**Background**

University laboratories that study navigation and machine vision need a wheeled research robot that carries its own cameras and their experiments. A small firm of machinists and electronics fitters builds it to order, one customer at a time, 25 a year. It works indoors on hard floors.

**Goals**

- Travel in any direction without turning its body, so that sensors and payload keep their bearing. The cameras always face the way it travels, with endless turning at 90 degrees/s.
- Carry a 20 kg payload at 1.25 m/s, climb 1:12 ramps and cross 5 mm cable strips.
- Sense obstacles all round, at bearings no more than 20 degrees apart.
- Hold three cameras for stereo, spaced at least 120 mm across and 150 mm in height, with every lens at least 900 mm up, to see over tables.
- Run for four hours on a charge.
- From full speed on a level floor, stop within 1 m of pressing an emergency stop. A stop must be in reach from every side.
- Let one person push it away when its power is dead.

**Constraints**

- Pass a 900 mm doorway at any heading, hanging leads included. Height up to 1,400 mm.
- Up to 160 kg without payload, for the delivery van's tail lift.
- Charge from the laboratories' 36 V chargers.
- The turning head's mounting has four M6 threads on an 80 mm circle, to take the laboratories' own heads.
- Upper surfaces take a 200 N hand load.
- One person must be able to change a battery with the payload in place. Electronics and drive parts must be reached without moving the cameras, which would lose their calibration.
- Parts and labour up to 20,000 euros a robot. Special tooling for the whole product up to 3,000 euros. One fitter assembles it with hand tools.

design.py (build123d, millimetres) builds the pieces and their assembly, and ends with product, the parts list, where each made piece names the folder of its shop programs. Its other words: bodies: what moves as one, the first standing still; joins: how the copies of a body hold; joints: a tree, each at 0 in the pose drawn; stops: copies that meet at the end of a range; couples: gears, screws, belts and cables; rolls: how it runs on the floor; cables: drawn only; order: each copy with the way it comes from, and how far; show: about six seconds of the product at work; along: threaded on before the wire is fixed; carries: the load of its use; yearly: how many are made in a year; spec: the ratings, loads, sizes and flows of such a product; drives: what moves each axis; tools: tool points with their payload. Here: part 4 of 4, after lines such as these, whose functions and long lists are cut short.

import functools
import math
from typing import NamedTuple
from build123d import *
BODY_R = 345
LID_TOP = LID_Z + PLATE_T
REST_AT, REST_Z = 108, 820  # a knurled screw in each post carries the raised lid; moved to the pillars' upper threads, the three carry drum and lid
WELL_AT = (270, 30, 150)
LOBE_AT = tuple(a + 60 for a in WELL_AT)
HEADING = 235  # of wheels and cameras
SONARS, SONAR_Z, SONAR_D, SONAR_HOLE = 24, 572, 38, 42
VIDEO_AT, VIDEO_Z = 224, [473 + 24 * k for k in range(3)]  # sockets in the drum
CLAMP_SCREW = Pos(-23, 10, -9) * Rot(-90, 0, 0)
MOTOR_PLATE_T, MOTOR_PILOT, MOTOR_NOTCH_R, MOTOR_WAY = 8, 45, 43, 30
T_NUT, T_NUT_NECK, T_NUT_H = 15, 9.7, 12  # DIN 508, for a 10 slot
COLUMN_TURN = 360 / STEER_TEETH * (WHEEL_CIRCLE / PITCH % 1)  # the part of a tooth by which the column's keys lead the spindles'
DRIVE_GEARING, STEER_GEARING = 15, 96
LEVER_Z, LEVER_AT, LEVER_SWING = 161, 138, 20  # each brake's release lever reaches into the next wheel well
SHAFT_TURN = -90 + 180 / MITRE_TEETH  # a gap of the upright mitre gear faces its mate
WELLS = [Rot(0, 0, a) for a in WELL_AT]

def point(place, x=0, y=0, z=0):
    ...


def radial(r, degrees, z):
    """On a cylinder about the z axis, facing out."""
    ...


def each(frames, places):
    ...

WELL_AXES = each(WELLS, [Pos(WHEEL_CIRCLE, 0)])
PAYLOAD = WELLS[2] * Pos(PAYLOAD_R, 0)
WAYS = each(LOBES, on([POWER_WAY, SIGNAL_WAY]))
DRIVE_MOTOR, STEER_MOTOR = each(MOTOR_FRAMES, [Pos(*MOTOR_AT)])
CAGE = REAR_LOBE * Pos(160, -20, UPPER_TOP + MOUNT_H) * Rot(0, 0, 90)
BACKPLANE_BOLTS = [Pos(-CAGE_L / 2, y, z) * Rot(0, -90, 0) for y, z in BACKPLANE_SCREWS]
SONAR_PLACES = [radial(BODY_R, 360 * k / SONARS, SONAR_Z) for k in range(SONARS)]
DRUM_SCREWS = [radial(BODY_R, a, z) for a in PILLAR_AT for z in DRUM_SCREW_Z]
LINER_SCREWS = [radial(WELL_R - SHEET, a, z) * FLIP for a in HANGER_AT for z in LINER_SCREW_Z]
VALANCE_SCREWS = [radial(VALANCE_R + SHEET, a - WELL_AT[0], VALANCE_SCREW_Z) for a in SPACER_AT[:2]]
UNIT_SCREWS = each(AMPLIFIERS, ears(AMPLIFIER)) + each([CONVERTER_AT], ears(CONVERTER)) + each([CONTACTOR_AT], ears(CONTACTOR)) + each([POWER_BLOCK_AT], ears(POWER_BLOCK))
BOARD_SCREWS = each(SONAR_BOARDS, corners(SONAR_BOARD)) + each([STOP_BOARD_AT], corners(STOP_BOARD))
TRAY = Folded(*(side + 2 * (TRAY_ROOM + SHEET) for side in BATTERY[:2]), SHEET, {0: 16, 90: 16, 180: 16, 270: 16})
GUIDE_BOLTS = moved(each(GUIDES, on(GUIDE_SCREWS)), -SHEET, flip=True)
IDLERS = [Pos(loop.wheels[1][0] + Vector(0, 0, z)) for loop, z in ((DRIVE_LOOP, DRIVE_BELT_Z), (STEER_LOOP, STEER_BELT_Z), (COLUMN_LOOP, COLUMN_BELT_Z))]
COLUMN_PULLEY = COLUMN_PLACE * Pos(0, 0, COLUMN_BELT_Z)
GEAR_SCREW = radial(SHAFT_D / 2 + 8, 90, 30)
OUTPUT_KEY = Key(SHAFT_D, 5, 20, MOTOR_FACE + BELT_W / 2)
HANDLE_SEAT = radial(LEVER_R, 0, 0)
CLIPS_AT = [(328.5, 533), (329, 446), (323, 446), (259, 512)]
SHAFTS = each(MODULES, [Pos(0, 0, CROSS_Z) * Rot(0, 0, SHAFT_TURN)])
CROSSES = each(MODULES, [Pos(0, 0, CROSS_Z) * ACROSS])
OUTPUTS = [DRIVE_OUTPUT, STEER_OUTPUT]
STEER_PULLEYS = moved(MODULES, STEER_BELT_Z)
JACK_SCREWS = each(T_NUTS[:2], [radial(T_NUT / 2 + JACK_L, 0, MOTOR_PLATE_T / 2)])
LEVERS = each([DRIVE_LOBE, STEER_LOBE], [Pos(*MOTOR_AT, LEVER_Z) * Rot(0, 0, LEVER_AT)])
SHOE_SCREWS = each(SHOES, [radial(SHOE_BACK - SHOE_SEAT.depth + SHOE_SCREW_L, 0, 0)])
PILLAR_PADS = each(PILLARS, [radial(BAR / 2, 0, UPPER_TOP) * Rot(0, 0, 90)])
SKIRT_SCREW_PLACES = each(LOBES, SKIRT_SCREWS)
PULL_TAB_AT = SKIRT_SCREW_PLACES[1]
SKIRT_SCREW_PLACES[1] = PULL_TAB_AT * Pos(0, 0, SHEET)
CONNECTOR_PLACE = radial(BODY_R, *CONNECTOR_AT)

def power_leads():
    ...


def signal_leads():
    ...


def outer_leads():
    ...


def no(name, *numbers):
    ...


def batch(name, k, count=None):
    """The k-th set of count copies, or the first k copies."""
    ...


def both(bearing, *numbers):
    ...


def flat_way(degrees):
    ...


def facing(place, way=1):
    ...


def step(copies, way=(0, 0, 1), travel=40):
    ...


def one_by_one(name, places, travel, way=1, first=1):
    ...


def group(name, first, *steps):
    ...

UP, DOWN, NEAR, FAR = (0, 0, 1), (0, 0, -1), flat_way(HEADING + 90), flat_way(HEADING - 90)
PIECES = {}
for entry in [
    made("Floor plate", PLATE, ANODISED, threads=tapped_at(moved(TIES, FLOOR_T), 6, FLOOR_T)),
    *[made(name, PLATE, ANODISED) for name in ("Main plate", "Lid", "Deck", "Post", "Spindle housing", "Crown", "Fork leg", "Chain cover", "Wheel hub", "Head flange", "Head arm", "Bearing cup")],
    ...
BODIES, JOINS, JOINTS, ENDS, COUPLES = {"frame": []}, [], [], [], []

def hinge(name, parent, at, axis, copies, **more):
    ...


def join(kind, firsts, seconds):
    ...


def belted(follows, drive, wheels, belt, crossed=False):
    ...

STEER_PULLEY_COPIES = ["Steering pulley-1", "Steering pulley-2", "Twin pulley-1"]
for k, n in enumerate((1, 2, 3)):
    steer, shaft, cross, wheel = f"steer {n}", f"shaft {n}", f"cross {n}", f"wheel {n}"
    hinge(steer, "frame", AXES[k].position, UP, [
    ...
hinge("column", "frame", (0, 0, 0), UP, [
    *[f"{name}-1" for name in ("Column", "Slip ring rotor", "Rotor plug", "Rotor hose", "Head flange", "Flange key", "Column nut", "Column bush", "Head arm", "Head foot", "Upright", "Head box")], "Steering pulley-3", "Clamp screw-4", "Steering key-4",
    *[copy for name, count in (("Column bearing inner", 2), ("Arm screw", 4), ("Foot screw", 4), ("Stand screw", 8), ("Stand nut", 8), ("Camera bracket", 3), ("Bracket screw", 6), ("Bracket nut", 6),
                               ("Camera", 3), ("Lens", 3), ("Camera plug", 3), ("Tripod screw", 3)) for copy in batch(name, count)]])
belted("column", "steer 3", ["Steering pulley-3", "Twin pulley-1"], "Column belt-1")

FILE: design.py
for k, (axis, place, leader, pulley, gearing) in enumerate((("Drive", DRIVE_MOTOR, "shaft 1", "Drive pulley-1", DRIVE_GEARING), ("Steering", STEER_MOTOR, "steer 1", "Steering pulley-1", STEER_GEARING))):
    output, rotor = f"{axis.lower()} pinion", f"{axis.lower()} rotor"
    hinge(output, "frame", place.position, UP, [f"{axis} output-1", f"Pinion-{k + 1}", f"Pulley key-{k + 4}", f"End washer-{k + 13}", f"End screw-{k + 13}"])
    hinge(rotor, "frame", place.position, UP, [f"{axis} rotor-1"])
    hinge(f"{axis.lower()} release", "frame", LEVERS[k].position, UP, [f"{axis} release-1", f"Release handle-{k + 1}"], range=[0, LEVER_SWING], holds_by=[f"{axis} brake-1", f"{axis} release-1"])
    ENDS.extend({"joint": f"{axis.lower()} release", "at": at, "between": [f"{axis} release-1", f"{axis} brake-1"]} for at in (0, LEVER_SWING))
    belted(output, leader, [f"Pinion-{k + 1}", pulley], f"{axis} belt-1")
    COUPLES.append({"follows": rotor, "drive": output, "ratio": gearing, "between": [f"{axis} rotor-1", f"{axis} output-1"], "unit": True})
for k, (axis, leader, pulley) in enumerate((("Drive", "shaft 1", "Drive pulley-1"), ("Steering", "steer 1", "Steering pulley-1"), ("Column", "steer 3", "Twin pulley-1"))):
    hinge(f"{axis.lower()} idler", "frame", IDLERS[k].position, UP, [f"Idler roller-{k + 1}", *batch("Idler bearing outer", k, 2)])
    belted(f"{axis.lower()} idler", leader, [f"Idler roller-{k + 1}", pulley], f"{axis} belt-1", crossed=True)
    join("press", batch("Idler bearing outer", k, 2), [f"Idler roller-{k + 1}"])
join("clamp", ["Steering pulley-3"], ["Column-1"])
join("press", batch("Column bearing outer", 2), batch("Bearing cup", 2))
join("press", ["Column bearing inner-1", "Column bush-1"], ["Column-1"])
join("press", ["Rotor hose-1"] * 2, ["Slip ring rotor-1", "Column-1"])
join("press", batch("Bar dowel", 12), ["Main plate-1"])
join("press", batch("Bar dowel", 2, 6), ["Upper plate-1"])
join("glue", batch("Pillar pad", 6), batch("Pillar", 6))
join("snap", batch("Sonar sleeve", SONARS), ["Drum-1"])
join("press", batch("Transducer", SONARS), batch("Sonar sleeve", SONARS))
join("snap", batch("Main grommet", len(WAYS)), ["Main plate-1"])
join("snap", batch("Upper grommet", len(WAYS)), ["Upper plate-1"])
join("snap", batch("Lid grommet", 2), ["Lid-1"])
join("snap", ["Panel grommet-1"], ["Switch panel-1"])
join("press", batch("Payload nut", 4), ["Lid-1"])  # self-clinching: the lid flows into the groove in each shank
join("press", batch("Standoff", len(BOARD_SCREWS)), ["Upper plate-1"])  # self-clinching: the plate flows into the groove under each head
join("press", ["Motion card-1", "Processor card-1", "Frame grabber-1"], ["Backplane-1"])  # held by the edge connectors' contact springs
join("press", batch("Camera plug", 3) + ["Rotor plug-1", "Video plug-1"], batch("Camera", 3) + ["Slip ring rotor-1", "Video socket-2"])  # a latch inside each plug
join("clamp", ["Connector holder-1"], ["Tether connector-1"])
join("glue", batch("Cable clip", len(CLIPS_AT)) + ["Connector holder-1"], ["Drum-1"])
join("glue", ["Rating plate-1"], ["Skirt-1"])
join("glue", batch("Cable saddle", 2), ["Deck-1"])
join("glue", batch("Tray tape", 12), [tray for tray in batch("Battery tray", 3) for _ in TRAY.flanges])


def module_steps(k):
    """One wheel module, built on the bench."""
    n, key_side = k + 1, flat_way(HEADING + SHAFT_TURN)
    far_leg, near_leg = batch("Fork leg", k, 2)
    return [
        group(f"inner shaft {n}", f"Inner shaft-{n}", step(both("Shaft bearing", n), DOWN), step(f"Shim-{n}", DOWN), step(f"Gear key-{n}", key_side, 10), step(f"Mitre gear-{n}", DOWN),
              step(f"Gear screw-{n}", facing(SHAFTS[k] * GEAR_SCREW), 15)),
        group(f"spindle {n}", f"Spindle-{n}", step(f"@inner shaft {n}", DOWN, 230), step(both("Top bearing", n))),
        group(f"cross shaft {n}", f"Cross shaft-{n}", step(f"Gear key-{n + 3}", UP, 10), step(f"Mitre gear-{n + 3}", FAR, 60), step(f"Gear screw-{n + 3}", facing(CROSSES[k] * GEAR_SCREW), 15),
              step(f"Shim-{n + 3}", FAR), step(both("Shaft bearing", n + 3), FAR), step(both("Shaft bearing", n + 6), NEAR)),
        group(f"tyred hub {n}", f"Wheel hub-{n}", step(f"Tyre-{n}", NEAR, 80)),
        group(f"axle {n}", f"Axle-{n}", step(f"Wheel key-{n}", UP, 10), step(f"@tyred hub {n}", NEAR, 100), step(both("Axle bearing", n), FAR), step(both("Axle bearing", n + 3), NEAR)),
        group(f"housing {n}", f"Spindle housing-{n}", step([f"Spindle bearing cup-{2 * n - 1}", f"Spindle bearing cone-{2 * n - 1}"], DOWN), step(f"Lip seal-{n}", DOWN),
              step([f"Spindle bearing cup-{2 * n}", f"Spindle bearing cone-{2 * n}"])),
        group(f"cover {n}", f"Chain cover-{n}", step(batch("Chain shoe", k, 2), NEAR, 25), *[s for name in ("Shoe screw", "Shoe nut") for s in one_by_one(name, SHOE_SCREWS[2 * k:2 * n], 35, first=2 * k + 1)]),
        group(f"module {n}", f"Crown-{n}", step(batch("Leg dowel", 2 * k, 2), FAR, 15), step(batch("Leg dowel", 2 * k + 1, 2), NEAR, 15), step(near_leg, NEAR, 20), step(batch("Leg screw", 2 * k + 1, 4), NEAR),
              step(f"@cross shaft {n}", FAR, 100), step(f"@axle {n}", FAR, 100), step(far_leg, FAR), step(batch("Leg screw", 2 * k, 4), FAR), step(f"Cover gasket-{n}", FAR, 20), step(f"Shim-{n + 6}", FAR, 20),
              *[{"put": [f"Sprocket key-{m}"], "path": [[0, 0, 3.1], [20 * v for v in FAR]]} for m in (n, n + 3)], step(no("Sprocket", n, n + 3), FAR, 20),
              step(no("End washer", n, n + 3), FAR, 10), step(no("End screw", n, n + 3), FAR, 20), step(no("End washer", n + 6, n + 14), NEAR, 10), step(no("End screw", n + 6, n + 14), NEAR, 25),
              {"put": [f"Chain-{n}"], "in_place": "wound"}, step(f"@cover {n}", FAR, 30), step(batch("Cover screw", k, 2), FAR),
              step(f"@spindle {n}", UP, 60), step(batch("Spindle screw", k, 4)), step(f"@housing {n}", UP, 190), step(f"Spindle nut-{n}", UP, 110), step(f"Steering key-{n}", flat_way(HEADING), 10)),
        step(f"@module {n}", DOWN, 500), step(batch("Housing screw", k, 6)),
    ]


def idler_steps(k, post_copy, screw):
    return [step(post_copy, UP, 10), step(f"@roller {k + 1}", UP, 25), step(f"Idler washer-{k + 1}", UP, 10), step(f"Idler nut-{k + 1}", DOWN, 15), step(screw, UP, 110)]


def motor_steps(k, axis):
    n, parts = k + 1, ("gearhead", "output", "stator", "rotor", "brake", "release", "encoder")
    return [
        group(f"{axis} motor", [f"{axis} {part}-1" for part in parts], step(f"Motor plate-{n}", UP, 50), step(batch("Gearhead screw", k, 4)), step(f"Pulley key-{n + 3}", facing(OUTPUTS[k] * OUTPUT_KEY.place), 10),
              step(f"Pinion-{n}"), step(f"End washer-{n + 12}", UP, 10), step(f"End screw-{n + 12}"), *idler_steps(k, f"Idler post-{n}", f"Idler screw-{n}"), step(f"Jack screw-{n}", facing(JACK_SCREWS[k]), 45)),
        step(batch(f"{axis} spacer", 3), UP, 10), {"put": [f"@{axis} motor"], "path": [[0, 0, T_NUT_H / 2 + 1], [220 * v for v in flat_way(LOBE_AT[2 * k] + MOTOR_WAY)]]}, step(batch(f"{axis} mount screw", 3), UP, 90),
        step(f"Release handle-{n}", facing(LEVERS[k] * HANDLE_SEAT), 25),
    ]


def battery_steps(k):
    n, out, aside = k + 1, Vector(flat_way(LOBE_AT[k])), Vector(flat_way(LOBE_AT[k] - 90))
    return [{"put": [f"Battery-{n}"], "path": [[0, 0, 12], list(out * 260)]}, {"put": [f"Hold-down-{n}"], "path": [[0, 0, 16], list(aside * 20), list(out * 160)]}, step(batch("Tie nut", k, 2), UP, 15)]


def camera_steps(k):
    n = k + 1
    return [group(f"camera {n}", f"Camera bracket-{n}", step(f"Camera-{n}", UP, 10), step(f"Tripod screw-{n}", DOWN, 15), step(f"Lens-{n}", flat_way(HEADING), 10), step(f"Camera plug-{n}", flat_way(HEADING + 180), 15))]


REAR = flat_way(LOBE_AT[1])
FORWARD = flat_way(LOBE_AT[1] + 180)
ORDER = [
    {"put": ["Main plate-1"]}, step(batch("Main grommet", len(WAYS)), UP, 20), step(batch("Bar dowel", 0, 6), DOWN, 10), step(batch("Bar dowel", 1, 6), UP, 10),
    *[group(f"roller {k + 1}", f"Idler roller-{k + 1}", step(both("Idler bearing", 2 * k + 2), DOWN), step(both("Idler bearing", 2 * k + 1), DOWN)) for k in range(3)],
    *idler_steps(2, "Column idler post-1", "Column idler screw-1"),
    step(batch("Hanger", 6), DOWN, 10), step(batch("Hanger screw", 0, 6)),

    group("floor", "Floor plate-1", step("Tether gland-1", UP, 15), step(batch("Battery tray", 3), UP, 10), step(batch("Tray screw", 12)), step(batch("Battery pad", 3), UP, 20), step(batch("Tray tape", 12), UP, 15),
          step(batch("Tie rod", 6), UP, 15), step(batch("Tie jam nut", 6), UP, 200)),
    step("@floor", DOWN, 220), step(batch("Hanger screw", 1, 6), DOWN),
    *[step(f"Well liner-{k + 1}", flat_way(a), 230) for k, a in enumerate(WELL_AT)], *one_by_one("Liner screw", each(WELL_AXES, LINER_SCREWS), 15),
    step("Home sensor-1", UP, 10), step(batch("Sensor screw", 2)), *motor_steps(0, "Drive"), *motor_steps(1, "Steering"),
    *[s for k in range(3) for s in module_steps(k)],
    group("flagged pulley", "Steering pulley-1", step("Home flag nut-1", DOWN, 10), step("Home flag screw-1", DOWN, 25)), step(["@flagged pulley"], UP, 100), step(STEER_PULLEY_COPIES[1:], UP, 100), step(batch("Clamp screw", 3), facing(STEER_PULLEYS[0] * CLAMP_SCREW), 40),
    step(no("Shim", 10, 11, 12)), step(batch("Pulley key", 3), flat_way(HEADING + SHAFT_TURN), 10), step(batch("Drive pulley", 3)), step(no("End washer", 10, 11, 12), UP, 10), step(no("End screw", 10, 11, 12)),
    {"put": ["Steering belt-1"], "in_place": "wound"},
    step(batch("Spacer", 6), UP, 10), step(batch("Spacer screw", 6), DOWN),
    group("cage", "Card cage-1", step(batch("Card guide", 2), UP, 80), *one_by_one("Guide screw", each([CAGE], GUIDE_BOLTS), 15), step("Backplane-1", UP, 80), *one_by_one("Backplane screw", each([CAGE], BACKPLANE_BOLTS), 15)),
    group("upper deck", "Upper plate-1", step(batch("Standoff", len(BOARD_SCREWS)), DOWN, 20), step(batch("Upper grommet", len(WAYS)), UP, 10),
          step(batch("Sonar board", 3) + ["Stop board-1"], UP, 10), step(batch("Board screw", len(BOARD_SCREWS))),
          step(batch("Servo amplifier", 2) + ["Converter-1", "Contactor-1", "Power block-1"], UP, 10), step(batch("Unit screw", len(UNIT_SCREWS))),
          step(batch("Rubber mount", 4), UP, 10), step("@cage", UP, 10), step(batch("Cage screw", 4), UP, 15),
          step(batch("Bar dowel", 2, 6), UP, 10), step(batch("Pillar", 6), UP, 10), step(batch("Upper plate screw", 1, 6), DOWN), *one_by_one("Pillar pad", PILLAR_PADS, 10), step("Bearing cup-1", UP, 10), step(batch("Lower cup screw", 4), DOWN),
          step(both("Column bearing", 1)), step("Column-1", UP, 140), step("Steering key-4", flat_way(HEADING + COLUMN_TURN), 10), step("Steering pulley-3", DOWN, 80), step("Clamp screw-4", facing(COLUMN_PULLEY * CLAMP_SCREW))),
    step("@upper deck", UP, 130), step(batch("Upper plate screw", 0, 6)), {"put": ["Column belt-1"], "in_place": "wound"}, {"put": ["Drive belt-1"], "in_place": "wound"},
    group("slip ring", ["Slip ring stator-1", "Slip ring rotor-1"], step("Rotor plug-1", UP, 15), step("Rotor hose-1")),
    *[{"put": copies, "path": [[0, 0, -75], [380 * v for v in REAR]]} for copies in (["@slip ring"], batch("Slip ring screw", 3))],
    step(batch("Post", 3), UP, 130), *[{"put": [f"Post screw-{k + 1}"], "path": [[0, 0, -35], [120 * v for v in flat_way(a)]]} for k, a in enumerate(LOBE_AT)],
    group("panel", "Switch panel-1", *[step(copy, REAR, 50) for copy in ("Reset button-1", "Video socket-1", "Host socket-1", "Charging socket-1", "Panel grommet-1")], step("Breaker-1", FORWARD, 30),
          step("Switch nut-1", REAR, 30), step(["Socket nut-1", *no("Switch nut", 2, 3, 4)], FORWARD, 45)),
    step("@panel", REAR, 100), step(batch("Panel screw", 2)), {"put": batch("Panel screw nut", 2), "path": [[0, 0, -14], [30 * v for v in FORWARD], [0, 0, -65], [120 * v for v in REAR]]},
    *[s for k in range(3) for s in battery_steps(k)],
    *[step(f"Valance-{k + 1}", flat_way(a), 20) for k, a in enumerate(WELL_AT)], *one_by_one("Valance screw", each(WELLS, VALANCE_SCREWS), 15),
    *[step(copy, flat_way(a), 100) for copy, a in zip(("Skirt-1", "Rear skirt-1", "Skirt-2"), LOBE_AT)], step("Pull tab-1", facing(PULL_TAB_AT), 10), *one_by_one("Skirt screw", SKIRT_SCREW_PLACES, 15), step("Rating plate-1", flat_way(LOBE_AT[0]), 10),
    group("drum", "Drum-1", step(no("Video socket", 2, 3, 4), flat_way(VIDEO_AT), 25), step(no("Switch nut", 5, 6, 7), flat_way(VIDEO_AT + 180), 25)),
    step("@drum", UP, 520), *one_by_one("Drum screw", DRUM_SCREWS, 15), *one_by_one("Sonar sleeve", SONAR_PLACES, 15), *one_by_one("Transducer", SONAR_PLACES, 20), step("Video plug-1", flat_way(VIDEO_AT), 15),
    *[{"put": [f"{card}-1"], "path": [[172 * v for v in flat_way(LOBE_AT[1] + 90)], [0, 0, 120]]} for card in ("Motion card", "Processor card", "Frame grabber")],
    group("lid", "Lid-1", step(batch("Payload nut", 4), DOWN, 10), step(batch("Lid grommet", 2), UP, 10), step(no("Stop button", 2, 3, 4), UP, 50), step(no("Stop button nut", 2, 3, 4), DOWN)),
    step("@lid", UP, 350), step(batch("Lid screw", 6)), step(batch("Rest screw", 3), flat_way(REST_AT), 15),
    group("deck", "Deck-1", step("Bearing cup-2", DOWN, 10), step(batch("Upper cup screw", 4)), step(both("Column bearing", 2), DOWN),
          step("Stop button-1", UP, 50), step("Stop button nut-1", DOWN), step(batch("Cable saddle", 2), DOWN, 10)), step("@deck", UP, 60), step(batch("Deck screw", 3)),
    {"put": ["Flange key-1"], "path": [[3.5 * v for v in flat_way(HEADING + COLUMN_TURN)], [0, 0, 30]]}, step("Head flange-1"), step("Column nut-1"), step("Column bush-1"), step("Head arm-1"), step(batch("Arm screw", 4)),
    *[s for k in range(3) for s in camera_steps(k)],
    group("head", "Head foot-1", step("Head box-1", UP, 10), step(batch("Stand screw", 1, 4), DOWN), *[{"put": [copy], "path": [[0, 0, 20], [200 * v for v in FAR]]} for copy in batch("Stand nut", 1, 4)],
          step("@camera 3", UP, 50), step(no("Bracket screw", 5, 6), NEAR, 20), step(no("Bracket nut", 5, 6), FAR, 220),
          step("Upright-1", UP, 310), step(batch("Stand screw", 0, 4), DOWN), step(batch("Stand nut", 0, 4), UP, 310),
          step("@camera 2", flat_way(HEADING), 250), step("@camera 1", UP, 50), step(no("Bracket screw", 1, 2), NEAR, 20),
          {"put": no("Bracket screw", 3, 4), "path": [[20 * v for v in NEAR], [150 * v for v in flat_way(HEADING)]]}, step(batch("Bracket nut", 0, 4), FAR, 30)),
    step("@head", UP, 20), step(batch("Foot screw", 4), UP, 15),
    *one_by_one("Cable clip", [radial(BODY_R, *at) for at in CLIPS_AT], 10), step("Connector holder-1", facing(CONNECTOR_PLACE), 10), step("Tether connector-1", facing(CONNECTOR_PLACE), 25),
]

product = {
    "name": "Synchro-drive research robot with sonar ring and three cameras",
    "yearly": 25,
    "pieces": PIECES,
    "bodies": BODIES,
    # Set screws, the idlers' nuts and all screws in the wheel modules, pulleys and head arm go in with thread locker, which no join names
    "joins": JOINS,
    "joints": JOINTS,
    "stops": ENDS,
    "couples": COUPLES,
    # Rolling: 0.95 N m x 25 x 0.8, shared by the three wheels. Steering: 0.32 N m x 200 x 0.65, shared by the spindles and the column.
    # The current limits set the peaks: 20 A driving, 13 A braking and 4.7 A steering, or at most 940 N in a belt, with 7.8 teeth of its pinion in mesh.
    # 400 N either way gives the loaded robot 2.2 m/s2; a wheel lifts at 2.9.
    # While it steers at speed, the controller holds the drive to 250 N, and to 0.7 m/s at 90 degrees/s.
    # The wheels' torque reacts on the forks: the steering's brake (60 N m) holds them against the drive's (25 to 31 N m).
    # The controller turns the drive motor along with the steering, so that the wheels don't roll; the couples leave this out
    "drives": [{"joint": "wheel 1", "by": ["Drive stator-1", "Drive rotor-1"], "rated": 18, "peak": 40, "speed": 720, "brake": True, "with": "steer 1"},
               {"joint": "steer 1", "by": ["Steering stator-1", "Steering rotor-1"], "rated": 40, "peak": 60, "speed": 90, "brake": True}],
    "rolls": {"along": flat_way(HEADING), "wheels": [[f"wheel {n}", f"Tyre-{n}"] for n in (1, 2, 3)], "driven_by": "wheel 1"},
    "tools": [{"on": "Lid-1", "at": [round(v, 1) for v in point(PAYLOAD, 0, 0, LID_TOP)], "payload_kg": 20}],
    "carries": [{"on": ["Lid-1"], "newtons": 200}, {"on": ["Deck-1"], "newtons": 200}],
    # 36 V, 30 A: three batteries in series, through the breaker to the power block. The fused charging socket hangs on the breaker's battery side, so that it charges the robot switched off.
    # 36 V switched: power block, contactor, both amplifiers (25 A peak); each amplifier feeds its motor by two wires through the power grommets.
    # Precharge: from the block's fused outlet through the stop board's 22 ohm to the contactor's output, 0.33 s before that closes.
    # 5 V 8 A, +12 V 4 A (stop board, coil, brakes, cameras and sensor take 2.1) and -12 V 1 A: the converter, from the block's fused outlet, to the backplane and the stop board.
    # Motion card: both amplifiers' commands, both encoders and the home sensor, through the signal grommets.
    # Stop board: all four stop buttons, the charging socket's contact, both release levers' switches and the watchdog in series with a self-holding relay.
    # It feeds the contactor's coil, both brakes and both amplifiers' enable inputs; the reset button starts it only if the contactor's mirror contact shows it open.
    # Processor card: the stop board's watchdog and status, three sonar boards (eight transducers each), and the serial lead outside to the host socket.
    # Frame grabber: three cameras, fed 12 V, through the slip ring and the column. It loops each camera's video to a socket in the drum; a lead takes the lowest round to the back of the panel's monitor socket.
    "cables": power_leads() + signal_leads() + outer_leads(),
    # The tyres are moulded on their hubs. The endless belts pass under the column's foot while the slip ring is out, and over the spindles through the upper plate's windows
    "order": ORDER,
    "show": [{"move": {"wheel 1": 360}, "seconds": 1.5}, {"move": {"steer 1": 90}, "seconds": 1}, {"move": {"steer 1": -90}, "seconds": 2},
             {"move": {"steer 1": 0}, "seconds": 1}, {"move": {"wheel 1": 0}, "seconds": 1.5}],
    "spec": {"grams": 120000, "volts": 36, "size": [2 * BODY_R, None, 1270], "mates": [["Head flange-1", "PCD 80"]]},
}
